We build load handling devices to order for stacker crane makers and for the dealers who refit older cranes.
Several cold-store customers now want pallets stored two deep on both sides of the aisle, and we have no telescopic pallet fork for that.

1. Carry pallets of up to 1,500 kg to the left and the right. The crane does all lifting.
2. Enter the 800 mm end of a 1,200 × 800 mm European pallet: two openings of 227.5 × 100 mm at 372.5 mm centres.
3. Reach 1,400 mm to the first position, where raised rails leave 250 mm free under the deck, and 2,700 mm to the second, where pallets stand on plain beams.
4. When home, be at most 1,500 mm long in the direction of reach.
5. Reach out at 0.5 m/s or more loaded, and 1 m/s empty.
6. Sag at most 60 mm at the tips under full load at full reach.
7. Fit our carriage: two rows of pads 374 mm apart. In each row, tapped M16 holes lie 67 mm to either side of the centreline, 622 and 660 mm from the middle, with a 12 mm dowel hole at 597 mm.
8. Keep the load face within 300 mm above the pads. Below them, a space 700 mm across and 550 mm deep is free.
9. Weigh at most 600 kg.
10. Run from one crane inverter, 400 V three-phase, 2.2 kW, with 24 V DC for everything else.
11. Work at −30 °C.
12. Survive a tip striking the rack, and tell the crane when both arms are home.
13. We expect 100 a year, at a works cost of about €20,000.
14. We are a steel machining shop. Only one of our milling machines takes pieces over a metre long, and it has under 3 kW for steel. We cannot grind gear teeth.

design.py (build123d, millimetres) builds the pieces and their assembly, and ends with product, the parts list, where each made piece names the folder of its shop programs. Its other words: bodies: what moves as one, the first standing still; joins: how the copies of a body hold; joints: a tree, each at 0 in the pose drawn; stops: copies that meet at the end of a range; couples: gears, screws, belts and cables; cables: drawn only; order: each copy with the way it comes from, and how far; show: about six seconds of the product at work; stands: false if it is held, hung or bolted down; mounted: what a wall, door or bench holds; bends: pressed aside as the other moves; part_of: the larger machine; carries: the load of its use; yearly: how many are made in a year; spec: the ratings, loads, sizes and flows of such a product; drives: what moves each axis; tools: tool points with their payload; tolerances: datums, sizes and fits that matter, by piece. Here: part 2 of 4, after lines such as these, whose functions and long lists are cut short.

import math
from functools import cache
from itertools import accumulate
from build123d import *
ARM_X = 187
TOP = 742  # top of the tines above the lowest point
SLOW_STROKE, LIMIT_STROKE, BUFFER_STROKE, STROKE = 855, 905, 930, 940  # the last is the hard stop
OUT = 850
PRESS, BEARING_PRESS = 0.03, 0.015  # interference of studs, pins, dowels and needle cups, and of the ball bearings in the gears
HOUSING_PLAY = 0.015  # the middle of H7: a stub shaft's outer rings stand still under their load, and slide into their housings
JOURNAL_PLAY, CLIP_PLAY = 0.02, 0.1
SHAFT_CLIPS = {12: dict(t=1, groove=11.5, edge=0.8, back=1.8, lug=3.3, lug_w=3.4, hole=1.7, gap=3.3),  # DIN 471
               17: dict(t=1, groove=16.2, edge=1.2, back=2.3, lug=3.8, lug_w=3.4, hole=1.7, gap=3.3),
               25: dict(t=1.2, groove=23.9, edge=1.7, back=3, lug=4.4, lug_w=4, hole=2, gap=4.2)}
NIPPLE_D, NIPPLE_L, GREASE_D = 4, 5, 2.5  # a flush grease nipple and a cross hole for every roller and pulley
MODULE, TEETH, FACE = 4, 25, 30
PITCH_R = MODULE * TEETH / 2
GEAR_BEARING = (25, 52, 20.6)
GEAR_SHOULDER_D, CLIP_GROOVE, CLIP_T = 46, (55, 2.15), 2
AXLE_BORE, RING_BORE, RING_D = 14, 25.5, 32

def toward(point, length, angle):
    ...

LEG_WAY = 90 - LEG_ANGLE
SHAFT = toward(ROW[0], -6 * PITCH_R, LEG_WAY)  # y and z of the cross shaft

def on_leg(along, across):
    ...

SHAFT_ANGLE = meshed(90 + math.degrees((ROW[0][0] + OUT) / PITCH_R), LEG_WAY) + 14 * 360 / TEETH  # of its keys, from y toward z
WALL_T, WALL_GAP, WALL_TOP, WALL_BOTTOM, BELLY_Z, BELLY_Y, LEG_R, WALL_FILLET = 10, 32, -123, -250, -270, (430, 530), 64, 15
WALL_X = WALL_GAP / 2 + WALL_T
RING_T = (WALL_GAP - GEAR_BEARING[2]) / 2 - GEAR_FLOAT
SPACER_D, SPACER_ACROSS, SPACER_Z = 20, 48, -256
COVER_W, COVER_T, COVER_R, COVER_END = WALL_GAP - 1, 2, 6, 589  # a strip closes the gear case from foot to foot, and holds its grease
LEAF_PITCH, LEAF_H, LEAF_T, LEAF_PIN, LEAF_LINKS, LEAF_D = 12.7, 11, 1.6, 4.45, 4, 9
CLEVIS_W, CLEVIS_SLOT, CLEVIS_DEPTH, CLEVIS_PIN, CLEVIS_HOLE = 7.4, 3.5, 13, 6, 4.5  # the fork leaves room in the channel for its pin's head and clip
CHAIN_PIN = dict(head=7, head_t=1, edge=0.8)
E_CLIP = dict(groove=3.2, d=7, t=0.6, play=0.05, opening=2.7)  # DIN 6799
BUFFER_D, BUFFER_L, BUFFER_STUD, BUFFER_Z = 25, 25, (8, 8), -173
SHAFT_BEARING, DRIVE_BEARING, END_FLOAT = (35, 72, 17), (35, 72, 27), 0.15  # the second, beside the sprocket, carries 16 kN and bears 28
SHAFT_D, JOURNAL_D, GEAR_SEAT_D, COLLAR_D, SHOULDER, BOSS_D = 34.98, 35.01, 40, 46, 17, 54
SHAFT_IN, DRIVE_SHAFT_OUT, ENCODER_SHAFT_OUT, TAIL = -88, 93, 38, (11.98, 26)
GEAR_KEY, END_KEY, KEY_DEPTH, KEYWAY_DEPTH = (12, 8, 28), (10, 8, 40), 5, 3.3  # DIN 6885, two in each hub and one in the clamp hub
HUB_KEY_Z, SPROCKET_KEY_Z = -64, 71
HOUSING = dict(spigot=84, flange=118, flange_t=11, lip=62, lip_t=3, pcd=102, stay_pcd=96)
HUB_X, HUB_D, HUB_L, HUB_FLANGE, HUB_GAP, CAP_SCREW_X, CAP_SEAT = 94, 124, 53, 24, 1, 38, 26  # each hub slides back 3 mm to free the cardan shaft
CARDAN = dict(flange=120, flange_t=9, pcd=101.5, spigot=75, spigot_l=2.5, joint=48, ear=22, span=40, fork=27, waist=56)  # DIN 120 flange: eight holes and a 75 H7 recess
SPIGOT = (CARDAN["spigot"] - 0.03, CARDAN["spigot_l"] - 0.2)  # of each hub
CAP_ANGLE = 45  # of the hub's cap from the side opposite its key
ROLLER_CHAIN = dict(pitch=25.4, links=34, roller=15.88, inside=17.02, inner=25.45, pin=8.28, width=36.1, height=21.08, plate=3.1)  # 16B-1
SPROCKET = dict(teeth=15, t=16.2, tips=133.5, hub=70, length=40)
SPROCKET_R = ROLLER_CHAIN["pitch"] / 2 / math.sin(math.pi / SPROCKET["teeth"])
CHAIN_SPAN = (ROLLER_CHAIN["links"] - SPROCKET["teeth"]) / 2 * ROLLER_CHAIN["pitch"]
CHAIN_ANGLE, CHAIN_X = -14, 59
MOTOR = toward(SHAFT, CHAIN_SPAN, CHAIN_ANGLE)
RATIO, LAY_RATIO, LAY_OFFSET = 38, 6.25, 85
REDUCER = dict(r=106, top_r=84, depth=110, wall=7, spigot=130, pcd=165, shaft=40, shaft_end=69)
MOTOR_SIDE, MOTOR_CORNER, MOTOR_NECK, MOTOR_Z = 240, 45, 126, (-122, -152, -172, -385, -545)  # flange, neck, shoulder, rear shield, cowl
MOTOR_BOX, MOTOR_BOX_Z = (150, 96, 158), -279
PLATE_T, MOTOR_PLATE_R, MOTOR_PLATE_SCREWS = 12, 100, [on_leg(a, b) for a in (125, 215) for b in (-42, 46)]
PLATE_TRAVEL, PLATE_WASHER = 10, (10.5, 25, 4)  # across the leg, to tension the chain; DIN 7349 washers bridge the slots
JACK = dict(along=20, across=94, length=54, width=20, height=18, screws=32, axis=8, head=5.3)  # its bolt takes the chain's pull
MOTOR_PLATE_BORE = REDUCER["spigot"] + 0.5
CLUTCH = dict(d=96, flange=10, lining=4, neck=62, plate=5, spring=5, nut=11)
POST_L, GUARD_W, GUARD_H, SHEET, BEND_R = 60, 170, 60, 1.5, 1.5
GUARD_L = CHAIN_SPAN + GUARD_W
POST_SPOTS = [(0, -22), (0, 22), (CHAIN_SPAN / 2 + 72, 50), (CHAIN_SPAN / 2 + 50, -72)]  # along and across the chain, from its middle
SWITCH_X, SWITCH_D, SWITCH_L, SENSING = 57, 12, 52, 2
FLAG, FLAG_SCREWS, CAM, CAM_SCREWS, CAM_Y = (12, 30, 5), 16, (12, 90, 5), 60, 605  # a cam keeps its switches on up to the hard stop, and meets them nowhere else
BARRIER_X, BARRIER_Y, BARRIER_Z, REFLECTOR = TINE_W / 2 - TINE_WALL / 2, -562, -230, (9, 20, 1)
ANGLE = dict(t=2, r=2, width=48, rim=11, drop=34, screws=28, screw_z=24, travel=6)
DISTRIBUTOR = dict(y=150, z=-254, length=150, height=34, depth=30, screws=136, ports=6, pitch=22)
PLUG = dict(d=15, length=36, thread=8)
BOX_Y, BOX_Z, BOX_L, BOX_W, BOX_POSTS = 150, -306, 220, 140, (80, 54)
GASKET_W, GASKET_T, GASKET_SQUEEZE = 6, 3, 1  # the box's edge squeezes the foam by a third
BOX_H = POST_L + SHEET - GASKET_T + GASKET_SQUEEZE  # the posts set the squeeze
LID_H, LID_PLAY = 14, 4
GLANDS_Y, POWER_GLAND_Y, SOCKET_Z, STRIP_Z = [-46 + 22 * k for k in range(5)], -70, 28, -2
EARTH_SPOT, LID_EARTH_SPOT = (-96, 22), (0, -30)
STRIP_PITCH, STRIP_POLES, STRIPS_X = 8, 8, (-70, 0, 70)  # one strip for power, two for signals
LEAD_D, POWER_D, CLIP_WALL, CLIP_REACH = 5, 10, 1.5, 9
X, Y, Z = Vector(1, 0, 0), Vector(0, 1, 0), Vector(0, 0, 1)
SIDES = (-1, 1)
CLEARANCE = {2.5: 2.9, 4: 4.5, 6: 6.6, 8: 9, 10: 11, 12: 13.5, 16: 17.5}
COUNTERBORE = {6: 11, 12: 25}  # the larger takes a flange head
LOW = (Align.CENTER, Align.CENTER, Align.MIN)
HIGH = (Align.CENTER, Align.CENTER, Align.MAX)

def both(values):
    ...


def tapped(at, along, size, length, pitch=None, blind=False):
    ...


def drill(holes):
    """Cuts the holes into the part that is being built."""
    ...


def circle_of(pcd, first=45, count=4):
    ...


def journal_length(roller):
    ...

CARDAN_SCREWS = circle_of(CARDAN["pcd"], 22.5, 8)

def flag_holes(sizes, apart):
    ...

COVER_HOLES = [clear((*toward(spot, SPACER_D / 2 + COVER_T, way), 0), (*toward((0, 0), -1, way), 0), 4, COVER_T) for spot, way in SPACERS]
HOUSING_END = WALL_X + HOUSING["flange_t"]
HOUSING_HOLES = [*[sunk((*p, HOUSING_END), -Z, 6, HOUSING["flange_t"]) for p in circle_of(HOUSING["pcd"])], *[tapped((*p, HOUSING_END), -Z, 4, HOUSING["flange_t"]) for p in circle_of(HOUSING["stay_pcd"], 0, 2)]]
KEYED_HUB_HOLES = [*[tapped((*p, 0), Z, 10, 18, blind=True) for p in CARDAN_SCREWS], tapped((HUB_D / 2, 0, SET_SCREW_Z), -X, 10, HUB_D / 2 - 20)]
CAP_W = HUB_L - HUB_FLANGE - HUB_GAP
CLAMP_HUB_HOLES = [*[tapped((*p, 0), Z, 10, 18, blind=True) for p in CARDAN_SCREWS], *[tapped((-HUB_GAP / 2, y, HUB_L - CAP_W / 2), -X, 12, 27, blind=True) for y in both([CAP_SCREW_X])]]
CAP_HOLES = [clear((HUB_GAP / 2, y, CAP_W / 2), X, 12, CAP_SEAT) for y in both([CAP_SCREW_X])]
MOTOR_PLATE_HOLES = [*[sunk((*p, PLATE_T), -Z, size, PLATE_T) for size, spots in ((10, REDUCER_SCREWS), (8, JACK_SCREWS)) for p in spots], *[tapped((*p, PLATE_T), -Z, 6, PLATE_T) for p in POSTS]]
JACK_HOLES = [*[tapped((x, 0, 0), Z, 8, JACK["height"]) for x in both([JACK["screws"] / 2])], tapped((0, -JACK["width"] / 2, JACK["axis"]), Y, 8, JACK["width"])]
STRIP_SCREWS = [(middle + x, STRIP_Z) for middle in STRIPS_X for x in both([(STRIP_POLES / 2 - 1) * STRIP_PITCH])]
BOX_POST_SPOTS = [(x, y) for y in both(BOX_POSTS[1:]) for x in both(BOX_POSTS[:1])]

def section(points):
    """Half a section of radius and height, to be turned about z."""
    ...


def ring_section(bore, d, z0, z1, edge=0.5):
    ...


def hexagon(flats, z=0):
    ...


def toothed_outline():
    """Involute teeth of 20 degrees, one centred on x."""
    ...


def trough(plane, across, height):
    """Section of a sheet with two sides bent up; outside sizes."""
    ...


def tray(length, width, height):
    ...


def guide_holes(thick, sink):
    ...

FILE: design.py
def cover_path():
    """The middle of the strip, in the flat of the walls: from one foot down round the leg, and along the belly to the other."""
    out = SPACER_D / 2 + COVER_T / 2
    r, belly, ledge = SPACER_ACROSS + out, SPACER_Z - out, WALL_BOTTOM + COVER_T / 2

    def flank(across, z):
        return on_leg((z - on_leg(0, across)[1]) / math.sin(math.radians(LEG_WAY)), across)

    with BuildLine() as path:
        FilletPolyline((-COVER_END, ledge), flank(-r, ledge), on_leg(0, -r), radius=COVER_R)
        ThreePointArc(on_leg(0, -r), on_leg(-r, 0), on_leg(0, r))
        FilletPolyline(on_leg(0, r), flank(r, belly), (BELLY_Y[0], belly), (BELLY_Y[1], ledge), (COVER_END, ledge), radius=COVER_R)
    return path.wire()


def make_gear_cover():
    path = cover_path()
    with BuildPart() as cover:
        with BuildSketch(Plane(path @ 0, x_dir=Z, z_dir=path % 0)):
            Rectangle(COVER_W, COVER_T)
        sweep(path=path)
        drill(COVER_HOLES)
    return cover.part


def make_gear():
    seat = GEAR_BEARING[2] / 2
    with BuildPart() as gear:
        extrude(toothed_outline(), amount=FACE / 2, both=True)
        Hole(GEAR_SHOULDER_D / 2)
        with Locations((0, 0, -seat)):
            Cylinder((GEAR_BEARING[1] - BEARING_PRESS) / 2, FACE, align=LOW, mode=Mode.SUBTRACT)
        with Locations((0, 0, seat)):  # circlip groove, DIN 472
            Cylinder(CLIP_GROOVE[0] / 2, CLIP_GROOVE[1], align=LOW, mode=Mode.SUBTRACT)
        chamfer(gear.edges().filter_by(GeomType.CIRCLE).group_by(Axis.Z)[-1].sort_by(SortBy.RADIUS).filter_by(lambda e: e.is_closed), 0.5)
    return gear.part


def axle_section(grind=0):
    """Pressed into the right wall up to its collar; the left wall slides on."""
    journal, seat = ((GEAR_BEARING[0] + fit) / 2 + grind for fit in (-JOURNAL_PLAY, PRESS))
    bore, collar, near, far = AXLE_BORE / 2, RING_D / 2, GEAR_BEARING[2] / 2, WALL_GAP / 2
    return [(bore, -WALL_X), (journal - 1 - grind, -WALL_X), (journal, 1 + grind - WALL_X), (journal, near), (collar, near), (collar, far),
            (seat, far), (seat, WALL_X - 1 - grind), (seat - 1 - grind, WALL_X), (bore, WALL_X)]


def make_gear_axle():
    with BuildPart() as axle:
        revolve(section(axle_section()), Axis.Z)
    return axle.part


def make_axle_ring():
    with BuildPart() as ring:
        Cylinder(RING_D / 2, RING_T, align=LOW)
        Hole(RING_BORE / 2)
    return ring.part


# ---------------------------------------------------------------- cross shaft
def make_drive_gear():
    with BuildPart() as gear:
        extrude(toothed_outline(), amount=FACE / 2, both=True)
        Cylinder(BOSS_D / 2, SHOULDER, align=LOW)
        Hole(GEAR_SEAT_D / 2)
        chamfer(gear.edges().filter_by(GeomType.CIRCLE).filter_by(lambda e: abs(e.radius - GEAR_SEAT_D / 2) < 0.1), 0.5)
        Box(GEAR_SEAT_D + 2 * KEYWAY_DEPTH, GEAR_KEY[0], 2 * SHOULDER, mode=Mode.SUBTRACT)
    return gear.part


def outer_bearing(driven):
    return DRIVE_BEARING if driven else SHAFT_BEARING


def shaft_section(driven):
    r, journal, seat, inner, outer = SHAFT_D / 2, JOURNAL_D / 2, GEAR_SEAT_D / 2 - 0.01, SHOULDER + SHAFT_BEARING[2], SHOULDER + outer_bearing(driven)[2]
    middle = [(0, SHAFT_IN), (r - 1, SHAFT_IN), (r, SHAFT_IN + 1), (r, -inner - 1), (journal, -inner), (journal, -SHOULDER), (COLLAR_D / 2, -SHOULDER), (COLLAR_D / 2, -FACE / 2),
              (seat, -FACE / 2), (seat, SHOULDER - 1), (seat - 0.5, SHOULDER - 0.5), (journal, SHOULDER - 0.5), (journal, outer), (r, outer + 1)]
    if driven:
        return middle + [(r, DRIVE_SHAFT_OUT - 1), (r - 1, DRIVE_SHAFT_OUT), (0, DRIVE_SHAFT_OUT)]
    tail, end = TAIL[0] / 2, ENCODER_SHAFT_OUT + TAIL[1]
    return middle + [(r, ENCODER_SHAFT_OUT - 1), (r - 1, ENCODER_SHAFT_OUT), (tail, ENCODER_SHAFT_OUT), (tail, end - 0.5), (tail - 0.5, end), (0, end)]


def shaft_keys(driven):
    """For gear, hub and sprocket: the key, the height of its seat above the axis, its place along the shaft, and the sides that have one."""
    floor = SHAFT_BEARING[0] / 2 - KEY_DEPTH
    ends = [(END_KEY, floor, HUB_KEY_Z, SIDES[:1]), (END_KEY, floor, SPROCKET_KEY_Z, SIDES)] if driven else [(END_KEY, floor, HUB_KEY_Z, SIDES)]
    return [(GEAR_KEY, GEAR_SEAT_D / 2 - KEY_DEPTH, 0.5, SIDES), *ends]


def stub_shaft(driven):
    with BuildPart() as shaft:
        revolve(section(shaft_section(driven)), Axis.Z)
        for (width, height, length), floor, z, sides in shaft_keys(driven):
            for s in sides:
                with BuildSketch(Plane.YZ.offset(s * floor)):
                    with Locations((0, z)):
                        SlotOverall(length, width, rotation=90)
                extrude(amount=s * height, mode=Mode.SUBTRACT)
    return shaft.part


def make_drive_shaft():
    return stub_shaft(True)


def make_encoder_shaft():
    return stub_shaft(False)


def housing_section(bearing):
    h, start, seat, floor = HOUSING, WALL_GAP / 2, (bearing[1] + HOUSING_PLAY) / 2, SHOULDER + bearing[2] + END_FLOAT
    spigot, flange, end = h["spigot"] / 2 - 0.05, h["flange"] / 2, SHOULDER + bearing[2] + h["lip_t"]
    boss = [(spigot, HOUSING_END), (spigot, end - 0.5), (spigot - 0.5, end)] if end > HOUSING_END else []
    return [(seat + 0.5, start), (spigot - 0.8, start), (spigot, start + 0.8), (spigot, WALL_X), (flange, WALL_X), (flange, HOUSING_END - 0.5), (flange - 0.5, HOUSING_END), *boss,
            (h["lip"] / 2, end), (h["lip"] / 2, floor), (seat, floor), (seat, start + 0.5)]


def make_bearing_housing():
    with BuildPart() as housing:
        revolve(section(housing_section(SHAFT_BEARING)), Axis.Z)
        drill(HOUSING_HOLES)
    return housing.part


def make_drive_housing():
    with BuildPart() as housing:
        revolve(section(housing_section(DRIVE_BEARING)), Axis.Z)
        drill(HOUSING_HOLES[:4])
    return housing.part


def hub_section():
    bore, r, spigot, end = SHAFT_BEARING[0] / 2, HUB_D / 2, SPIGOT[0] / 2, -SPIGOT[1]
    return [(bore + 1, end), (spigot - 0.5, end), (spigot, end + 0.5), (spigot, 0), (r - 1, 0), (r, 1), (r, HUB_L - 1), (r - 1, HUB_L), (bore + 1, HUB_L), (bore, HUB_L - 1), (bore, end + 1)]


def make_keyed_hub():
    with BuildPart() as hub:
        revolve(section(hub_section()), Axis.Z)
        Box(SHAFT_BEARING[0] + 2 * KEYWAY_DEPTH, END_KEY[0], 2 * HUB_L, mode=Mode.SUBTRACT)
        drill(KEYED_HUB_HOLES)
    return hub.part


def make_clamp_hub():
    """The cap takes the play out of the key; with both, the hub outlasts the clutch on an oily shaft."""
    with BuildPart() as hub:
        revolve(section(hub_section()), Axis.Z)
        with Locations((-HUB_GAP / 2, 0, HUB_FLANGE)):  # room for the cap
            Box(HUB_D, HUB_D, HUB_L, align=(Align.MIN, Align.CENTER, Align.MIN), mode=Mode.SUBTRACT)
        with Locations(Rot(0, 0, 180 + CAP_ANGLE)):
            Box(SHAFT_BEARING[0] / 2 + KEYWAY_DEPTH, END_KEY[0], 2 * HUB_L, align=(Align.MIN, Align.CENTER, Align.CENTER), mode=Mode.SUBTRACT)
        drill(CLAMP_HUB_HOLES)
    return hub.part


def make_hub_cap():
    with BuildPart() as cap:
        revolve(section(ring_section(SHAFT_BEARING[0], HUB_D, 0, CAP_W, 1)), Axis.Z)
        split(bisect_by=Plane.YZ.offset(HUB_GAP / 2))
        with BuildSketch(Plane.YZ.offset(CAP_SEAT)):
            with Locations(*[h["at"][1:] for h in CAP_HOLES]):
                Circle(COUNTERBORE[12] / 2)
        extrude(amount=HUB_D, mode=Mode.SUBTRACT)
        drill(CAP_HOLES)
    return cap.part


# ---------------------------------------------------------------- motor plate, guard and electrical fittings
def motor_plate_outline():
    corners = [on_leg(106, -LEG_R), on_leg(106, 46), on_leg(70, 82), on_leg(-14, 82), toward(MOTOR, MOTOR_PLATE_R - 10, 250), toward(MOTOR, MOTOR_PLATE_R - 10, 25), on_leg(235, 72), on_leg(235, -LEG_R)]
    with BuildSketch() as outline:
        Polygon(*corners, align=None)
        with Locations(MOTOR):
            Circle(MOTOR_PLATE_R)
        fillet(outline.vertices().filter_by(lambda v: math.dist((v.X, v.Y), MOTOR) > MOTOR_PLATE_R + 1), 12)
        with Locations(*MOTOR_PLATE_SCREWS):  # the slots tension the chain
            SlotCenterToCenter(PLATE_TRAVEL, CLEARANCE[10], rotation=LEG_WAY - 90, mode=Mode.SUBTRACT)
    return outline.sketch


def make_motor_plate():
    with BuildPart() as plate:
        extrude(motor_plate_outline(), amount=PLATE_T)
        with Locations(MOTOR):
            Hole(MOTOR_PLATE_BORE / 2)
        drill(MOTOR_PLATE_HOLES)
    return plate.part


def make_jack_block():
    with BuildPart() as block:
        Box(JACK["length"], JACK["width"], JACK["height"], align=LOW)
        drill(JACK_HOLES)
    return block.part


GUARD_SPOTS = [(along, -across) for along, across in POST_SPOTS]
LID = (BOX_L + 2 * (SHEET + LID_PLAY), BOX_W + 2 * (SHEET + LID_PLAY), LID_H)
BOX_GLANDS = [(y, 12.2) for y in GLANDS_Y] + [(POWER_GLAND_Y, 16.2)]
SOCKET_HOLE = 20.2


def make_chain_guard():
    with BuildPart() as guard:
        add(tray(GUARD_L, GUARD_W, GUARD_H))
        with Locations(*GUARD_SPOTS):
            Hole(CLEARANCE[6] / 2)
    return guard.part


def make_terminal_box():
    with BuildPart() as box:
        extrude(trough(Plane.YZ, BOX_W, BOX_H), amount=BOX_L / 2, both=True)
        with Locations(*BOX_POST_SPOTS, EARTH_SPOT):
            Hole(CLEARANCE[6] / 2)
        with Locations(*STRIP_SCREWS):
            Hole(CLEARANCE[2.5] / 2)
        with BuildSketch(Plane.XZ.offset(-BOX_W / 2)):  # glands, in the side that faces down
            for x, d in BOX_GLANDS:
                with Locations((x, BOX_H / 2)):
                    Circle(d / 2)
        extrude(amount=SHEET, mode=Mode.SUBTRACT)
    return box.part


def make_box_end():
    """Welded all round into the box; it carries a socket."""
    with BuildPart() as end:
        with BuildSketch() as outline:
            Rectangle(BOX_W - 2 * SHEET, BOX_H - SHEET, align=(Align.CENTER, Align.MIN))
            fillet(outline.vertices().group_by(Axis.Y)[0], BEND_R)
            with Locations((-SOCKET_Z, BOX_H / 2 - SHEET)):
                Circle(SOCKET_HOLE / 2, mode=Mode.SUBTRACT)
        extrude(amount=SHEET)
    return end.part


def make_box_lid():
    with BuildPart() as lid:
        add(tray(*LID))
        with Locations(*BOX_POST_SPOTS, LID_EARTH_SPOT):
            Hole(CLEARANCE[6] / 2)
    return lid.part


def make_lid_gasket():
    length, width = BOX_L + GASKET_W - SHEET, BOX_W + GASKET_W - SHEET
    with BuildPart() as gasket:
        with BuildSketch():
            RectangleRounded(length, width, 2)
            RectangleRounded(length - 2 * GASKET_W, width - 2 * GASKET_W, 2, mode=Mode.SUBTRACT)
        extrude(amount=GASKET_T)
    return gasket.part


def sensor_bracket(x):
    """For a sensor that stands at x in the arm."""
    a = ANGLE
    with BuildPart() as bracket:
        with BuildSketch(Plane.XZ) as profile:
            Rectangle(x - WALL_X + a["rim"], a["t"], align=(Align.MIN, Align.MAX))
            Rectangle(a["t"], a["drop"], align=(Align.MIN, Align.MAX))
            fillet(profile.vertices().sort_by_distance((a["t"], -a["t"], 0))[0], a["r"])
            fillet(profile.vertices().sort_by_distance((0, 0, 0))[0], a["r"] + a["t"])
        extrude(amount=a["width"] / 2, both=True)
        with Locations((x - WALL_X, 0, 0)):
            Hole((SWITCH_D + 0.5) / 2)
        with BuildSketch(Plane.YZ):  # the slots set the switching point
            with Locations(*[(y, -a["screw_z"]) for y in both([a["screws"] / 2])]):
                SlotCenterToCenter(a["travel"], CLEARANCE[6])
        extrude(amount=a["t"], mode=Mode.SUBTRACT)
    return bracket.part


def make_switch_bracket():
    return sensor_bracket(SWITCH_X)


def make_barrier_bracket():
    return sensor_bracket(BARRIER_X)


def flag(sizes, apart):
    with BuildPart() as part:
        Box(*sizes, align=LOW)
        drill(flag_holes(sizes, apart))
    return part.part


def make_flag():
    return flag(FLAG, FLAG_SCREWS)


def make_limit_cam():
    return flag(CAM, CAM_SCREWS)


# ---------------------------------------------------------------- bought: standard parts
def shank(d, length, top=0):
    return [(0, -length), (d / 2 - 0.6, -length), (d / 2, 0.6 - length), (d / 2, top)]


def socket_screw(outline, top, key, deep):
    with BuildPart() as screw:
        revolve(section(outline + [(0, top)]), Axis.Z)
        extrude(hexagon(key, top), amount=-deep, mode=Mode.SUBTRACT)
    return screw.part


def make_cap_screw(d, length):
    r, key = {4: (3.5, 3), 6: (5, 5), 8: (6.5, 6), 10: (8, 8)}[d]
    return socket_screw(shank(d, length) + [(r, 0), (r, 0.9 * d), (r - 0.09 * d, d)], d, key, 0.55 * d)


def make_flange_screw(d, length):
    return socket_screw(shank(d, length) + [(d, 0), (d, 0.17 * d), (0.75 * d, 0.25 * d), (0.75 * d, 0.9 * d), (0.66 * d, d)], d, d - 2, 0.55 * d)


def make_sunk_screw(d, length):
    return socket_screw(shank(d, length, -0.62 * d) + [(1.12 * d, 0)], 0, {4: 2.5, 6: 4, 8: 5, 10: 6, 12: 8}[d], 0.44 * d)


def make_button_screw(d, length):
    r, key = {4: (3.8, 2.5), 6: (5.25, 4)}[d]
    return socket_screw(shank(d, length) + [(r, 0), (r, 0.08 * d), (0.72 * d, 0.33 * d), (0.42 * d, 0.55 * d)], 0.55 * d, key, 0.35 * d)


def make_set_screw(d, length):
    return socket_screw(shank(d, length), 0, d / 2, min(0.7 * d, length / 2))


def make_pan_screw(d, length):
    with BuildPart() as screw:
        revolve(section([(0, -length), (d / 2, -length), (d / 2, 0), (d, 0), (d, 0.4 * d), (0.6 * d, 0.84 * d), (0, 0.84 * d)]), Axis.Z)
    return screw.part


def make_nut(d, flats, height):
    with BuildPart() as nut:
        edge = 0.06 * flats
        revolve(section([(d / 2, 0), (flats / 2, 0), (0.6 * flats, edge), (0.6 * flats, height - edge), (flats / 2, height), (d / 2, height)]), Axis.Z)
        extrude(hexagon(flats), amount=height, mode=Mode.INTERSECT)
    return nut.part


def make_hex_bolt(d, length, flats, height):
    with BuildPart() as bolt:
        add(make_nut(d / 2, flats, height))
        revolve(section(shank(d, length, height) + [(0, height)]), Axis.Z)
    return bolt.part


def make_ring(bore, d, width):
    with BuildPart() as ring:
        Cylinder(d / 2, width, align=LOW)
        Hole(bore / 2)
    return ring.part


def make_dowel(d, length):
    with BuildPart() as dowel:
        Cylinder(d / 2, length, align=LOW)
        chamfer(dowel.edges().filter_by(GeomType.CIRCLE), 1)
    return dowel.part


def make_key(width, height, length):
    with BuildPart() as key:
        with BuildSketch():
            SlotOverall(length, width)
        extrude(amount=height)
    return key.part


def make_post():
    with BuildPart() as post:
        extrude(hexagon(10), amount=POST_L)
        Cylinder(3, 10, align=HIGH)
        with Locations((0, 0, POST_L)):
            Cylinder(3, 14, align=HIGH, mode=Mode.SUBTRACT)
    return post.part


def make_track_roller(bore, d, width):
    """Thick outer ring between two side washers."""
    half = [(bore / 2, 0), (0.9 * bore, 0), (0.9 * bore, 0.5), (d / 2 - 0.8, 0.5), (d / 2, 1.3)]
    with BuildPart() as roller:
        revolve(section(half + [(r, width - z) for r, z in reversed(half)]), Axis.Z)
    return roller.part


def ball_rows(bore, d, width, rows, mode, play=0):
    for k in range(rows):
        with Locations((0, 0, (k + 0.5) * width / rows)):
            Torus((bore + d) / 4, 0.15 * (d - bore) + play, mode=mode)


def make_inner_ring(bore, d, width, rows=0):
    with BuildPart() as ring:
        add(make_ring(bore, bore + 0.32 * (d - bore), width))
        ball_rows(bore, d, width, rows, Mode.SUBTRACT, 0.05)  # its raceways
    return ring.part


def make_outer_ring(bore, d, width, rows=0):
    """With its balls and seals, which stand back from the faces."""
    half = [(d / 2, 0.5), (d / 2 - 0.5, 0), (d / 2 - 0.14 * (d - bore), 0), (d / 2 - 0.14 * (d - bore), 0.6), (bore / 2 + 0.16 * (d - bore) + 0.05, 0.6)]
    with BuildPart() as ring:
        revolve(section(half + [(r, width - z) for r, z in reversed(half)]), Axis.Z)
        ball_rows(bore, d, width, rows, Mode.ADD)
    return ring.part


def make_needle_bearing(bore, d, width):
    return make_ring(bore + 0.06, d, width)


def make_circlip():
    r = CLIP_GROOVE[0] / 2
    with BuildPart() as clip:
        with BuildSketch():
            Circle(r)
            with Locations((0, -0.9)):
                Circle(r - 3.8, mode=Mode.SUBTRACT)
            with Locations(*[(x, 4.1 - r) for x in both([6.3])]):  # lugs for the pliers
                Circle(3)
                Circle(1.25, mode=Mode.SUBTRACT)
            Rectangle(7.6, 2 * r, align=(Align.CENTER, Align.MAX), mode=Mode.SUBTRACT)
        extrude(amount=CLIP_T)
    return clip.part


def make_shaft_circlip(bore):
    c = SHAFT_CLIPS[bore]
    inner, across = c["groove"] / 2, (c["gap"] + c["lug_w"]) / 2
    down = math.sqrt((inner + c["lug"] - c["hole"]) ** 2 - across**2)
    with BuildPart() as clip:
        with BuildSketch():
            with Locations((0, 0.2 * c["back"])):
                Circle(inner + 0.8 * c["back"])
            Rectangle(c["gap"] + 2 * c["lug_w"], inner + c["lug"], align=(Align.CENTER, Align.MAX))
            Circle(inner + c["lug"], mode=Mode.INTERSECT)
            Circle(inner, mode=Mode.SUBTRACT)
            Rectangle(c["gap"], bore, align=(Align.CENTER, Align.MAX), mode=Mode.SUBTRACT)
            with Locations(*[(x, -down) for x in both([across])]):  # for the pliers
                Circle(c["hole"] / 2, mode=Mode.SUBTRACT)
        extrude(amount=c["t"])
    return clip.part


def make_e_clip():
    """It opens toward -x."""
    with BuildPart() as clip:
        add(make_ring(E_CLIP["groove"], E_CLIP["d"], E_CLIP["t"]))
        Box(E_CLIP["d"], E_CLIP["opening"], E_CLIP["t"], align=(Align.MAX, Align.CENTER, Align.MIN), mode=Mode.SUBTRACT)
    return clip.part


def make_nipple():
    """With its funnel, which lies flush at z = 0."""
    r = NIPPLE_D / 2
    with BuildPart() as nipple:
        revolve(section([(0, -NIPPLE_L), (r - 0.3, -NIPPLE_L), (r, 0.3 - NIPPLE_L), (r, 0), (r - 0.5, 0), (0.7, -0.8), (0, -0.8)]), Axis.Z)
    return nipple.part


def make_buffer():
    with BuildPart() as buffer:
        Cylinder(BUFFER_D / 2, BUFFER_L, align=LOW)
        fillet(buffer.edges().group_by(Axis.Z)[-1], 3)
        Cylinder(BUFFER_STUD[0] / 2, BUFFER_STUD[1], align=HIGH)
    return buffer.part


E_CLIP_Z = -CLEVIS_W / 2 - E_CLIP["play"] - E_CLIP["t"]


def make_leaf_chain_end():
    """The headed connecting pin along z, with the groove for its clip, and the first links along x."""
    r, groove, side, head = LEAF_PIN / 2, E_CLIP["groove"] / 2, CLEVIS_W / 2, CHAIN_PIN["head"] / 2
    far = E_CLIP_Z - E_CLIP["play"]
    end, near = far - CHAIN_PIN["edge"], far + E_CLIP["t"] + E_CLIP["play"]
    with BuildPart() as chain:
        for k in range(LEAF_LINKS):
            with BuildSketch(*([Plane.XY.offset(z) for z in both([1.5 * LEAF_T + 0.1])] if k % 2 else [Plane.XY])):
                with Locations(((k + 0.5) * LEAF_PITCH, 0)):
                    SlotCenterToCenter(LEAF_PITCH, LEAF_H - 0.2)
                    with Locations(*[(0, y) for y in both([LEAF_H / 2 + 2.5])]):
                        Circle(4, mode=Mode.SUBTRACT)
            extrude(amount=LEAF_T / 2 if k % 2 else LEAF_T, both=True)
        with Locations(*[((k + 1) * LEAF_PITCH, 0) for k in range(LEAF_LINKS)]):
            Cylinder(LEAF_PIN / 2, 8.5)
        revolve(section([(0, end), (r - 0.3, end), (r, end + 0.3), (r, far), (groove, far), (groove, near), (r, near), (r, side), (head, side),
                         (head, side + CHAIN_PIN["head_t"]), (0, side + CHAIN_PIN["head_t"])]), Axis.Z)
    return chain.part


# ---------------------------------------------------------------- bought: cardan shaft, chain drive and clutch
def yoke_ears(plane, root):
    """Two ears about the origin of the plane, which reach along its y to root."""
    c = CARDAN
    with BuildPart() as ears:
        with BuildSketch(plane):
            Circle(c["ear"])
            with Locations((0, root / 2)):
                Rectangle(2 * c["ear"], abs(root))
            Circle(12, mode=Mode.SUBTRACT)
        extrude(amount=c["span"], both=True)
        with BuildSketch(plane):
            Rectangle(4 * c["ear"], 4 * abs(root))
        extrude(amount=c["fork"], both=True, mode=Mode.SUBTRACT)
        Cylinder(c["span"] + 2, 4 * HUB_X, mode=Mode.INTERSECT)
    return ears.part


def make_cardan_flange():
    c, joint = CARDAN, HUB_X - CARDAN["joint"]
    with BuildPart() as flange:
        revolve(section([(0, c["spigot_l"]), (c["spigot"] / 2, c["spigot_l"]), (c["spigot"] / 2, 0), (c["flange"] / 2, 0), (c["flange"] / 2, c["flange_t"]),
                         (c["span"] + 1, c["flange_t"]), (c["span"] - 4, 17), (0, 17)]), Axis.Z)
        add(yoke_ears(Plane.XZ.shift_origin((0, 0, joint)), c["flange_t"] - joint))
        with Locations(*CARDAN_SCREWS):
            Hole(5.25)
    return flange.part


def make_cardan_cross():
    with BuildPart() as cross:
        for turn in ((90, 0, 0), (0, 90, 0)):
            Cylinder(11.98, 2 * CARDAN["span"] - 2, rotation=turn)
        Cylinder(19, 26)
    return cross.part


def make_cardan_middle():
    c = CARDAN
    with BuildPart() as middle:
        half = [(0, 22), (c["span"] + 1, 22), (c["span"] + 1, 15), (c["waist"] / 2, 5)]
        revolve(section(half + [(r, -z) for r, z in reversed(half)]), Axis.Z)
        for s in SIDES:
            add(yoke_ears(Plane.YZ.shift_origin((0, 0, s * c["joint"])), s * (18 - c["joint"])))
    return middle.part


def sprocket_disc(bore):
    """A tooth gap points along x."""
    n, roller, tips = SPROCKET["teeth"], ROLLER_CHAIN["roller"], SPROCKET["tips"] / 2
    seat, half, lean = 0.505 * roller, SPROCKET["t"] / 2, 0.13 * ROLLER_CHAIN["pitch"]
    flank = toward((SPROCKET_R, 0), seat, 113)
    with BuildSketch() as gap:
        with Locations((SPROCKET_R, 0)):
            Circle(seat)
        Polygon(flank, (flank[0], -flank[1]), (tips + 1, -12.6), (tips + 1, 12.6), align=None)
    with BuildPart() as disc:
        revolve(section([(bore / 2, -half), (tips - 12, -half), (tips, lean - half), (tips, half - lean), (tips - 12, half), (bore / 2, half)]), Axis.Z)
        with BuildSketch():
            with PolarLocations(0, n):
                add(gap.sketch)
        extrude(amount=half, both=True, mode=Mode.SUBTRACT)
    return disc.part


SPROCKET_SCREW_Z = 20


def make_sprocket():
    bore = SHAFT_BEARING[0]
    with BuildPart() as sprocket:
        add(sprocket_disc(bore))
        add(make_ring(bore, SPROCKET["hub"], SPROCKET["length"] - SPROCKET["t"] / 2))
        Box(bore + 2 * KEYWAY_DEPTH, END_KEY[0], 3 * SPROCKET["length"], mode=Mode.SUBTRACT)
        with Locations(Plane.YZ.shift_origin((0, 0, SPROCKET_SCREW_Z))):
            Cylinder(4, SPROCKET["hub"], align=LOW, mode=Mode.SUBTRACT)
    return sprocket.part


def chain_links():
    """Middle and heading of each link, round a sprocket at the origin and one along x."""
    pitch, run, wrap, step = ROLLER_CHAIN["pitch"], CHAIN_SPAN / ROLLER_CHAIN["pitch"], SPROCKET["teeth"] / 2, 360 / SPROCKET["teeth"]
    first = (90 + CHAIN_ANGLE - SHAFT_ANGLE) % step / step
    pins = []
    for k in range(ROLLER_CHAIN["links"]):
        back, s = divmod(k + first, run + wrap)
        x, y = (s * pitch, SPROCKET_R) if s < run else toward((CHAIN_SPAN, 0), SPROCKET_R, 90 - (s - run) * step)
        pins.append(Vector(CHAIN_SPAN - x, -y) if back else Vector(x, y))
    return [Location((p + q) / 2, math.degrees(math.atan2(q.Y - p.Y, q.X - p.X))) for p, q in zip(pins, pins[1:] + pins[:1])]


def make_roller_chain():
    c = ROLLER_CHAIN
    pins = [(x, 0) for x in both([c["pitch"] / 2])]

    def link(inside, outside, d, length):
        with BuildPart() as part:
            with BuildSketch():
                SlotCenterToCenter(c["pitch"], c["height"])
            extrude(amount=outside / 2, both=True)
            Box(3 * c["pitch"], c["height"], inside, mode=Mode.SUBTRACT)
            with Locations(*pins):
                Cylinder(d / 2, length)
        return part.part

    links = link(c["inside"], c["inner"], c["roller"], c["inside"]), link(c["inner"] + 0.1, c["inner"] + 2 * c["plate"], c["pin"], c["width"])
    with BuildPart() as chain:
        add([place * links[k % 2] for k, place in enumerate(chain_links())])
    return chain.part

CLUTCH_BACK = SPROCKET["t"] / 2 + CLUTCH["lining"]  # the clutch's z runs from the middle of its sprocket
CLUTCH_END = CLUTCH_BACK + CLUTCH["plate"] + CLUTCH["spring"] + CLUTCH["nut"]
CLUTCH_SCREW_Z = -CLUTCH_BACK - CLUTCH["flange"] / 2


def make_clutch_hub():
    c, bore = CLUTCH, REDUCER["shaft"] / 2
    with BuildPart() as hub:
        revolve(section([(bore, -CLUTCH_BACK - c["flange"]), (c["d"] / 2, -CLUTCH_BACK - c["flange"]), (c["d"] / 2, -CLUTCH_BACK), (c["neck"] / 2, -CLUTCH_BACK), (c["neck"] / 2, CLUTCH_END), (bore, CLUTCH_END)]), Axis.Z)
        Box(bore + KEYWAY_DEPTH, GEAR_KEY[0], 3 * CLUTCH_END, align=(Align.MIN, Align.CENTER, Align.CENTER), mode=Mode.SUBTRACT)
        with Locations(Plane.YZ.shift_origin((0, 0, CLUTCH_SCREW_Z))):
            Cylinder(3, c["d"], align=LOW, mode=Mode.SUBTRACT)
    return hub.part


def make_clutch_ring(thick):
    return make_ring(CLUTCH["neck"] + 0.1, CLUTCH["d"], thick)


def make_clutch_spring():
    inner, outer, high = CLUTCH["neck"] / 2 + 0.2, CLUTCH["d"] / 2 - 2, CLUTCH["spring"]
    with BuildPart() as spring:
        revolve(section([(outer, 0), (outer, 0.7 * high), (inner, high), (inner, 0.3 * high)]), Axis.Z)
    return spring.part


# ---------------------------------------------------------------- bought: gearmotor; z runs out of the output flange, y up
REDUCER_BOLT_HOLES = [tapped((*p, 0), -Z, 10, 18, blind=True) for p in circle_of(REDUCER["pcd"])]
WHEEL_Z, PINION_Z, WHEEL_W = -58, -94, 28  # of the second and the first gear pair
OUTPUT_KEY_Z = 42
BREATHER = dict(y=126, side=72, deep=26)


def reducer_outline(inset):
    big, small = REDUCER["r"] - inset, REDUCER["top_r"] - inset
    lean = math.degrees(math.asin((big - small) / LAY_OFFSET))
    low, high = toward((0, 0), big, lean), toward((0, LAY_OFFSET), small, lean)
    with BuildSketch() as outline:
        with BuildLine():
            ThreePointArc((-low[0], low[1]), (0, -big), low)
            Line(low, high)
            ThreePointArc(high, (0, LAY_OFFSET + small), (-high[0], high[1]))
            Line((-high[0], high[1]), (-low[0], low[1]))
        make_face()
    return outline.sketch


def make_reducer_case():
    r, crown = REDUCER, LAY_OFFSET + REDUCER["top_r"]
    with BuildPart() as case:
        extrude(reducer_outline(0), amount=-r["depth"])
        fillet(case.edges().group_by(Axis.Z)[0], 6)
        extrude(Pos(0, 0, -36) * reducer_outline(-4), amount=-8)  # the joint of its two halves
        Cylinder(r["spigot"] / 2, 4, align=LOW)
        with BuildSketch(Plane.XY.offset(6 - r["depth"])):  # breather chamber
            with Locations((0, BREATHER["y"])):
                RectangleRounded(BREATHER["side"], BREATHER["side"], 12)
        extrude(amount=-6 - BREATHER["deep"])
        with Locations((0, crown + 18, -62)):  # lifting eye
            Torus(17, 5, rotation=(0, 90, 0))
        with Locations(Plane((2 - r["r"], 0, -75), z_dir=-X), Plane((0, 2 - r["r"], -75), z_dir=-Y)):  # oil level and drain plugs
            Cylinder(11, 8, align=LOW)
        extrude(Pos(0, 0, -26) * reducer_outline(r["wall"]), amount=26 + r["wall"] - r["depth"], mode=Mode.SUBTRACT)
        Cylinder(r["shaft"] / 2 + 2.55, 60, mode=Mode.SUBTRACT)
        with Locations((0, 0, -r["depth"])):
            Cylinder(15.05, 30, mode=Mode.SUBTRACT)
        with Locations((0, LAY_OFFSET, -14)):
            Cylinder(10.05, r["depth"] - 16, align=HIGH, mode=Mode.SUBTRACT)
        drill(REDUCER_BOLT_HOLES)
    return case.part


def make_reducer_plug():
    with BuildPart() as plug:
        extrude(hexagon(19), amount=8)
        Cylinder(9, 24, align=LOW)
        chamfer(plug.edges().group_by(Axis.Z)[-1], 3)
    return plug.part


def make_reducer_output():
    r, wheel, start = REDUCER["shaft"] / 2, LAY_OFFSET * LAY_RATIO / (LAY_RATIO + 1) - 0.1, CHAIN_X - WALL_X - CLUTCH_BACK - CLUTCH["flange"]
    with BuildPart() as shaft:
        revolve(section([(0, WHEEL_Z), (wheel, WHEEL_Z), (wheel, WHEEL_Z + WHEEL_W), (r + 8, WHEEL_Z + WHEEL_W), (r + 8, -26.1), (r + 2.5, -26.1), (r + 2.5, start), (r - 0.01, start),
                         (r - 0.01, REDUCER["shaft_end"] - 1), (r - 1, REDUCER["shaft_end"]), (0, REDUCER["shaft_end"])]), Axis.Z)
        with Locations(Plane((r - KEY_DEPTH, 0, OUTPUT_KEY_Z - 5), x_dir=Z, z_dir=X)):  # it comes with its key, 12 x 8 x 50
            add(make_key(GEAR_KEY[0] - 0.02, GEAR_KEY[1], 50))
    return shaft.part


def make_reducer_layshaft():
    first = RATIO / LAY_RATIO
    wheel, pinion = LAY_OFFSET * first / (first + 1) - 0.1, LAY_OFFSET / (LAY_RATIO + 1) - 0.1
    with BuildPart() as shaft:
        revolve(section([(0, 2.1 - REDUCER["depth"]), (10, 2.1 - REDUCER["depth"]), (10, PINION_Z), (wheel, PINION_Z), (wheel, PINION_Z + WHEEL_W), (pinion, PINION_Z + WHEEL_W),
                         (pinion, -26.1), (10, -26.1), (10, -14.1), (0, -14.1)]), Axis.Z)
    return shaft.part


def make_reducer_pinion():
    with BuildPart() as pinion:
        with Locations((0, 0, PINION_Z)):
            Cylinder(LAY_OFFSET / (RATIO / LAY_RATIO + 1) - 0.1, WHEEL_W, align=LOW)
    return pinion.part


STATOR_Z, STATOR_L, STATOR_D, ROTOR_D = -345, 130, 170, 100
BRAKE_D, BRAKE_DISC, BRAKE_L, FAN_Z, ENCODER_Z = 148, 10, 55, -492, -535
MOTOR_BOX_Y = -MOTOR_SIDE / 2 - 22  # the seam under its plinth


def make_motor_housing():
    flange, neck, shoulder, rear, _ = MOTOR_Z
    with BuildPart() as motor:
        with BuildSketch(Plane.XY.offset(shoulder)):
            RectangleRounded(MOTOR_SIDE, MOTOR_SIDE, MOTOR_CORNER)
        extrude(amount=rear - shoulder)
        for z, side in ((shoulder, MOTOR_SIDE), (neck, MOTOR_NECK + 14)):
            with BuildSketch(Plane.XY.offset(z)):
                RectangleRounded(side, side, MOTOR_CORNER)
        loft()
        with BuildSketch(Plane.XY.offset(shoulder - 22)):  # cooling grooves
            for turn in (0, 90, 180):
                with Locations(Rot(0, 0, turn)):
                    with Locations(*[(MOTOR_SIDE / 2, 14 * k) for k in range(-5, 6)]):
                        Rectangle(24, 6)
        extrude(amount=rear - shoulder + 22, mode=Mode.SUBTRACT)
        revolve(section([(0, neck), (MOTOR_NECK / 2, neck), (MOTOR_NECK / 2, flange), (85, flange), (85, -REDUCER["depth"]), (0, -REDUCER["depth"])]), Axis.Z)
        with Locations((0, MOTOR_BOX_Y, MOTOR_BOX_Z)):  # plinth of the terminal box
            Box(MOTOR_BOX[0] - 10, 23, MOTOR_BOX[2] - 10, align=(Align.CENTER, Align.MIN, Align.CENTER))
        with Locations((0, 0, rear + 14)):
            Cylinder(STATOR_D / 2, shoulder - rear - 20, align=LOW, mode=Mode.SUBTRACT)
        Hole(15.05)
    return motor.part


def make_motor_stator():
    with BuildPart() as stator:
        half = [(STATOR_D / 2, 0), (76, 0), (76, -18), (56, -18), (56, 0), (ROTOR_D / 2 + 0.4, 0)]
        revolve(section([(r, STATOR_Z + z) for r, z in half] + [(r, STATOR_Z + STATOR_L - z) for r, z in reversed(half)]), Axis.Z)
    return stator.part


def make_motor_rotor():
    rear = MOTOR_Z[3]
    with BuildPart() as rotor:
        revolve(section([(0, ENCODER_Z + 8), (6, ENCODER_Z + 8), (6, FAN_Z), (12.5, FAN_Z), (12.5, rear), (15, rear), (15, rear + 14.1), (19, rear + 14.1), (19, STATOR_Z), (ROTOR_D / 2, STATOR_Z),
                         (ROTOR_D / 2, STATOR_Z + STATOR_L), (19, STATOR_Z + STATOR_L), (19, MOTOR_Z[2] - 6.1), (15, MOTOR_Z[2] - 6.1), (15, PINION_Z), (0, PINION_Z)]), Axis.Z)
    return rotor.part


def make_brake_body():
    """Coil body and armature plate, on three sleeves."""
    with BuildPart() as brake:
        with Locations((0, 0, MOTOR_Z[3] - BRAKE_L)):
            add(make_ring(43, BRAKE_D, BRAKE_L - BRAKE_DISC - 0.3))
            with PolarLocations(66, 3, 90):
                Cylinder(5.5, BRAKE_L, align=LOW)
    return brake.part


def make_brake_disc():
    with BuildPart() as disc:
        top = MOTOR_Z[3] - 0.15
        revolve(section([(12.5, top), (59, top), (59, top - BRAKE_DISC), (21, top - BRAKE_DISC), (21, top - 25), (12.5, top - 25)]), Axis.Z)
    return disc.part


def make_motor_fan():
    with BuildPart() as fan:
        with Locations((0, 0, FAN_Z)):
            Cylinder(20, 26, align=LOW)
            with PolarLocations(50, 7):
                Box(66, 3, 22, align=LOW)
            Hole(12.5)
    return fan.part


def make_motor_encoder():
    with BuildPart() as encoder:
        with Locations((0, 0, ENCODER_Z)):
            Cylinder(29, 36, align=LOW)
            Cylinder(14, ENCODER_Z - MOTOR_Z[4] - 2, align=HIGH)  # its stay on the cowl
        with Locations((0, 0, ENCODER_Z + 7)):
            Cylinder(6.05, 36, align=LOW, mode=Mode.SUBTRACT)
    return encoder.part


BRAKE_LEAD_Z, ENCODER_LEAD_Z = -425, -520


def make_motor_cowl():
    rear, end = MOTOR_Z[3:]
    with BuildPart() as cowl:
        with BuildSketch(Plane.XY.offset(rear)):
            RectangleRounded(MOTOR_SIDE, MOTOR_SIDE, MOTOR_CORNER)
        extrude(amount=end - rear)
        fillet(cowl.edges().group_by(Axis.Z)[0], 18)
        offset(amount=-2, openings=cowl.faces().sort_by(Axis.Z)[-1])
        with BuildSketch(Plane.XY.offset(end)):  # air inlet
            with Locations(*[(x, 15 * k) for x in both([52]) for k in range(-5, 6)]):
                SlotOverall(64, 7)
        extrude(amount=2, mode=Mode.SUBTRACT)
        with Locations(Plane((0, 0, BRAKE_LEAD_Z), z_dir=-Y), Plane((0, 0, ENCODER_LEAD_Z), z_dir=X)):
            Cylinder(4, MOTOR_SIDE, align=LOW, mode=Mode.SUBTRACT)
    return cowl.part


MOTOR_GLAND_Y = MOTOR_BOX_Y - 40


def make_motor_box():
    wide, high, long = MOTOR_BOX
    with BuildPart() as box:
        with Locations((0, MOTOR_BOX_Y, MOTOR_BOX_Z)):
            Box(wide, high, long, align=(Align.CENTER, Align.MAX, Align.CENTER))
        fillet(box.edges().filter_by(Axis.Y), 12)
        fillet(box.edges().group_by(Axis.Y)[0], 8)
        with Locations((0, MOTOR_BOX_Y - high + 22, MOTOR_BOX_Z)):  # seam of the lid
            Box(wide + 4, 1.5, long + 4, mode=Mode.SUBTRACT)
            Box(wide - 8, 1.5, long - 8)
        glands = ((Plane((wide / 2 - 1, MOTOR_GLAND_Y, MOTOR_BOX_Z), z_dir=X), 13, 5.5), (Plane((0, MOTOR_GLAND_Y, MOTOR_BOX_Z - long / 2 + 1), z_dir=-Z), 9, 3))
        for plane, r, _ in glands:
            with Locations(plane):
                Cylinder(r, 26, align=LOW)
        with Locations((0, MOTOR_BOX_Y - 6, MOTOR_BOX_Z)):
            Box(wide - 16, high - 14, long - 16, align=(Align.CENTER, Align.MAX, Align.CENTER), mode=Mode.SUBTRACT)
            Box(50, 46, 70, align=(Align.CENTER, Align.MAX, Align.CENTER))  # terminal board
        for plane, _, r in glands:
            with Locations(plane.offset(10)):
                Cylinder(r, 40, mode=Mode.SUBTRACT)
    return box.part


def make_rating_plate():
    with BuildPart() as plate:
        with Locations((0, MOTOR_SIDE / 2, -260)):
            Box(140, 1.5, 128, align=(Align.CENTER, Align.MIN, Align.CENTER))
    return plate.part


# ---------------------------------------------------------------- bought: encoder, switches and wiring
ENCODER_D, ENCODER_GAP, ENCODER_L = 58, 16, 42


def make_encoder_body():
    """With its spring stay, which stands on z = 0."""
    pcd = HOUSING["stay_pcd"]
    with BuildPart() as body:
        with BuildSketch(Plane.XZ):
            stay = [(pcd / 2 + 6, 0), (pcd / 2 + 6, 1), (pcd / 2 - 7, 1), (pcd / 2 - 7, ENCODER_GAP + 1)]
            under = [(pcd / 2 - 8, ENCODER_GAP), (pcd / 2 - 8, 0)]
            Polygon(*stay, *[(-x, z) for x, z in reversed(under + stay)], *under, align=None)
        extrude(amount=8, both=True)
        with Locations((0, 0, ENCODER_GAP)):
            Cylinder(ENCODER_D / 2, ENCODER_L, align=LOW)
        chamfer(body.edges().group_by(Axis.Z)[-1], 2)
        Cylinder(9.05, ENCODER_GAP + 20, align=LOW, mode=Mode.SUBTRACT)
        with Locations(*circle_of(pcd, 0, 2)):
            Hole(CLEARANCE[4] / 2)
    return body.part


ENCODER_SCREW_Z = 9


def make_encoder_hub():
    with BuildPart() as hub:
        revolve(section([(6, 3), (13, 3), (13, ENCODER_GAP - 0.1), (9, ENCODER_GAP - 0.1), (9, ENCODER_GAP + 19.9), (6, ENCODER_GAP + 19.9)]), Axis.Z)
        with Locations(Plane.YZ.shift_origin((0, 0, ENCODER_SCREW_Z))):
            Cylinder(2, 13, align=LOW, mode=Mode.SUBTRACT)
    return hub.part


def make_switch():
    with BuildPart() as switch:
        Cylinder(SWITCH_D / 2, SWITCH_L, align=HIGH)
        chamfer(switch.edges().filter_by(GeomType.CIRCLE), 0.5)
    return switch.part


def make_reflector():
    with BuildPart() as reflector:
        Box(*REFLECTOR, align=LOW)
    return reflector.part


PORTS = [((k - (DISTRIBUTOR["ports"] - 1) / 2) * DISTRIBUTOR["pitch"], -DISTRIBUTOR["height"] / 2, DISTRIBUTOR["depth"] / 2) for k in range(DISTRIBUTOR["ports"])]
SPARE_PORT = 3


def make_distributor():
    """Its back lies on z = 0; the M12 ports face -y, and the M23 socket -x."""
    d = DISTRIBUTOR
    with BuildPart() as box:
        Box(d["length"], d["height"], d["depth"], align=LOW)
        fillet(box.edges().filter_by(Axis.Z), 3)
        with Locations(Plane((-d["length"] / 2, 0, d["depth"] / 2), x_dir=Y, z_dir=-X)):
            add(make_socket((6.5, 12)))
        with Locations(*[Plane(port, z_dir=Y) for k, port in enumerate(PORTS) if k != SPARE_PORT]):
            Cylinder(SWITCH_D / 2, PLUG["thread"] + 1, align=LOW, mode=Mode.SUBTRACT)
        with Locations(Plane(PORTS[SPARE_PORT], z_dir=-Y)):  # its blind cap
            Cylinder(PLUG["d"] / 2, 5, align=LOW)
        with GridLocations(d["screws"], 1, 2, 1):
            Hole(CLEARANCE[4] / 2)
    return box.part


def make_plug():
    thread, r = SWITCH_D / 2, PLUG["d"] / 2
    with BuildPart() as plug:
        revolve(section([(0, -PLUG["thread"]), (thread, -PLUG["thread"]), (thread, 0), (r, 0), (r, 22), (4, PLUG["length"]), (0, PLUG["length"])]), Axis.Z)
    return plug.part


def make_gland(d, flats, height, bore):
    with BuildPart() as gland:
        extrude(hexagon(flats), amount=3.5)
        r = 0.55 * flats
        revolve(section([(0, -8), (d / 2, -8), (d / 2, 5.5), (r, 5.5), (r, height - 5), (d / 2, height), (0, height)]), Axis.Z)
        Hole(bore / 2)
    return gland.part


def make_socket(*rings):
    """rings: the radius and the number of each circle of pins."""
    with BuildPart() as socket:
        extrude(hexagon(25), amount=5)
        revolve(section([(0, -9), (10, -9), (10, 5), (11.5, 5), (11.5, 24), (9.5, 24), (9.5, 12), (0, 12)]), Axis.Z)
        with Locations((0, 0, 12)):
            for radius, pins in rings:
                with PolarLocations(radius, pins):
                    Cylinder(0.5, 8, align=LOW)
            with Locations((0, 9.2)):  # its key
                Box(2, 1.6, 12, align=LOW)
    return socket.part


def make_clip(d):
    """About its screw; the leads run along x."""
    with BuildPart() as clip:
        with BuildSketch(Plane.YZ):
            with Locations((-d / 2 - CLIP_REACH, d / 2 + CLIP_WALL)):
                Circle(d / 2 + CLIP_WALL)
                with Locations((0, -d / 2 - CLIP_WALL)):
                    Rectangle(d / 2 + CLIP_REACH + 7, 2 * CLIP_WALL, align=Align.MIN)
                Circle(d / 2, mode=Mode.SUBTRACT)
        extrude(amount=6.5, both=True)
        Hole(CLEARANCE[6] / 2)
    return clip.part


STRIP_W, STRIP_WEB, STRIP_WIRE_Z = 16.5, 2.5, 3.4


def make_strip(poles=STRIP_POLES):
    with BuildPart() as strip:
        Box(poles * STRIP_PITCH - 3, 5.5, STRIP_WEB, align=LOW)
        with GridLocations(STRIP_PITCH, 1, poles, 1):
            Box(STRIP_PITCH - 1, STRIP_W, 6.4, align=LOW)
            with Locations((0, -4.9), (0, 4.9)):
                Cylinder(2.9, 13, align=LOW)
        with Locations(*[(x, 0, STRIP_WEB) for x in both([(poles / 2 - 1) * STRIP_PITCH])]):
            Cylinder(2.6, 13, align=LOW, mode=Mode.SUBTRACT)
            Hole(1.35)
    return strip.part


# ---------------------------------------------------------------- layout: places, bodies and steps of assembly
PLACES, BODIES = {}, {"base": []}
ORDER, JOINS, JOINTS, COUPLES, STOPS, BENDS, CABLES = [], [], [], [], [], [], []
ARMS = {"right": Pos(ARM_X, 0, TOP), "left": Pos(-ARM_X, 0, TOP)}
HANDS = {"right": Rot(0, 0, 0), "left": Rot(0, 0, 180)}  # an arm's left-hand fittings are its right-hand ones, turned about
TRAVEL = [OUT - STROKE, OUT + STROKE]
PER_DEGREE = math.radians(PITCH_R)
SHAFT_BODY = "cross shaft"


def facing(point, z, x=None):
    return Plane(point, x_dir=x, z_dir=z).location


def axial(x, spot=(0, 0), angle=0, way=1):
    """On the line across the arm through a spot of its walls."""
    return facing((x, *spot), way * X, (0, *toward((0, 0), 1, angle)))


def mouths(place, holes, sink=0):
    """Where the screws of a placed piece bear."""
    return [place * facing(Vector(h["at"]) + Vector(h["along"]) * sink, -Vector(h["along"])) for h in holes]


def point(place, at=(0, 0, 0)):
    return [round(v, 3) for v in (place * Pos(at)).position]


def heading(place, way):
    return [round(v, 4) + 0 for v in (place * Pos(way)).position - place.position]


def copy_of(piece, place, body):
    PLACES.setdefault(piece, []).append(place)
    BODIES.setdefault(body, []).append(f"{piece}-{len(PLACES[piece])}")
    return BODIES[body][-1]


def step(copies, way, travel):
    return {"put": copies, "from": list(way), "travel": travel} if travel else {"put": copies}


def fit(steps, piece, places, travel=0, body="base", way=Z):
    """Copies of a piece, each of which comes in from its own direction way."""
    copies, batches = [copy_of(piece, place, body) for place in places], {}
    for copy, place in zip(copies, places):
        batches.setdefault(tuple(heading(place, way)), []).append(copy)
    steps += [step(batch, side, travel) for side, batch in batches.items()]
    return copies


def fit_unit(steps, parts, way, travel):
    """The parts of one bought unit: piece, place and body of each."""
    copies = [copy_of(*part) for part in parts]
    steps.append(step(copies, way, travel))
    return copies


def fit_group(steps, name, own, way, travel):
    ORDER.append({"group": name, "steps": own})
    steps.append(step([f"@{name}"], way, travel))


def hinge(name, on, place, **more):
    JOINTS.append({"name": name, "type": "hinge", "on": on, "moves": name, "at": point(place), "axis": list(X), **more})


def slide(name, on, place):
    JOINTS.append({"name": name, "type": "slide", "on": on, "moves": name, "at": point(place), "axis": list(Y), "range": TRAVEL})


def couple(follows, drive, ratio, between, **how):
    COUPLES.append({"follows": follows, "drive": drive, "ratio": ratio, "between": between, **how})


def press(steps, piece, places, hosts, travel, body="base", way=Z):
    """Copies of a piece, each pressed into its host."""
    copies = fit(steps, piece, places, travel, body, way)
    JOINS.extend([copy, host, "press"] for copy, host in zip(copies, hosts))
    return copies


def fit_rollers(steps, body, piece, roller, seats, studs):
    """On each journal a track roller and its circlip, and in its end a grease nipple."""
    bore, _, width = roller
    press(steps, "Grease nipple", [seat * Pos(0, 0, journal_length(roller)) for seat in seats], studs, 8, body)
    fit(steps, piece, seats, width + 10, body)
    fit(steps, f"Shaft circlip {bore}", [seat * Pos(0, 0, width + CLIP_PLAY / 2) for seat in seats], 6, body)


def fit_through_studs(steps, frame, body, host, stud, piece, sizes, spots):
    """Studs that are pressed in from the right, with a roller on each side."""
    roller, face, _ = sizes
    studs = press(steps, stud, [frame * axial(0, spot) for spot in spots], [host] * len(spots), 2 * face + roller[2] + 10, body)
    fit_rollers(steps, body, piece, roller, [frame * axial(s * face, spot, way=s) for s in SIDES for spot in spots], 2 * studs)


def fit_guides(steps, frame, body, piece, sizes, screw, x, way, y, z):
    seats = [frame * hand * facing((x, along, z), way * X, Y) for hand in HANDS.values() for along in both([y])]
    fit(steps, piece, seats, 25, body)
    fit(steps, screw, [m for seat in seats for m in mouths(seat, guide_holes(*sizes), sizes[1])], 40, body)


def fit_keys(steps, line, key, floor, z, sides):
    """Gives the height of their tops."""
    fit(steps, "Key {}x{}x{}".format(*key), [line * facing((s * floor, 0, z), s * X, Z) for s in sides], 15, SHAFT_BODY)
    return floor + key[1]


def fit_stub_shaft(steps, arm, name):
    """The shaft with its gear and bearings; it goes into the housing on the right wall."""
    driven, own = name == "right", []
    line = arm * axial(0, SHAFT, SHAFT_ANGLE, 1 if driven else -1)
    shaft, = fit(own, "Drive shaft" if driven else "Encoder shaft", [line], body=SHAFT_BODY)
    fit_keys(own, line, *shaft_keys(driven)[0])
    gear, = fit(own, "Drive gear", [line], 130, SHAFT_BODY)
    for s in SIDES:
        seat, kind = arm * axial(s * SHOULDER, SHAFT, way=s), "Drive" if driven and s > 0 else "Shaft"
        inner, _ = fit_unit(own, [(f"{kind} bearing inner ring", seat, SHAFT_BODY), (f"{kind} bearing outer ring", seat, "base")], s * X, 90)
        JOINS.append([inner, shaft, "press"])
    fit_group(steps, f"{name} stub shaft", own, -X, 150)
    return line, shaft, gear


def fit_housing(steps, piece, arm, side):
    place = arm * axial(0, SHAFT, LEG_WAY, side)
    fit(steps, piece, [place], 90)
    fit(steps, "Countersunk screw M6x20", mouths(place, HOUSING_HOLES[:4]), 30)
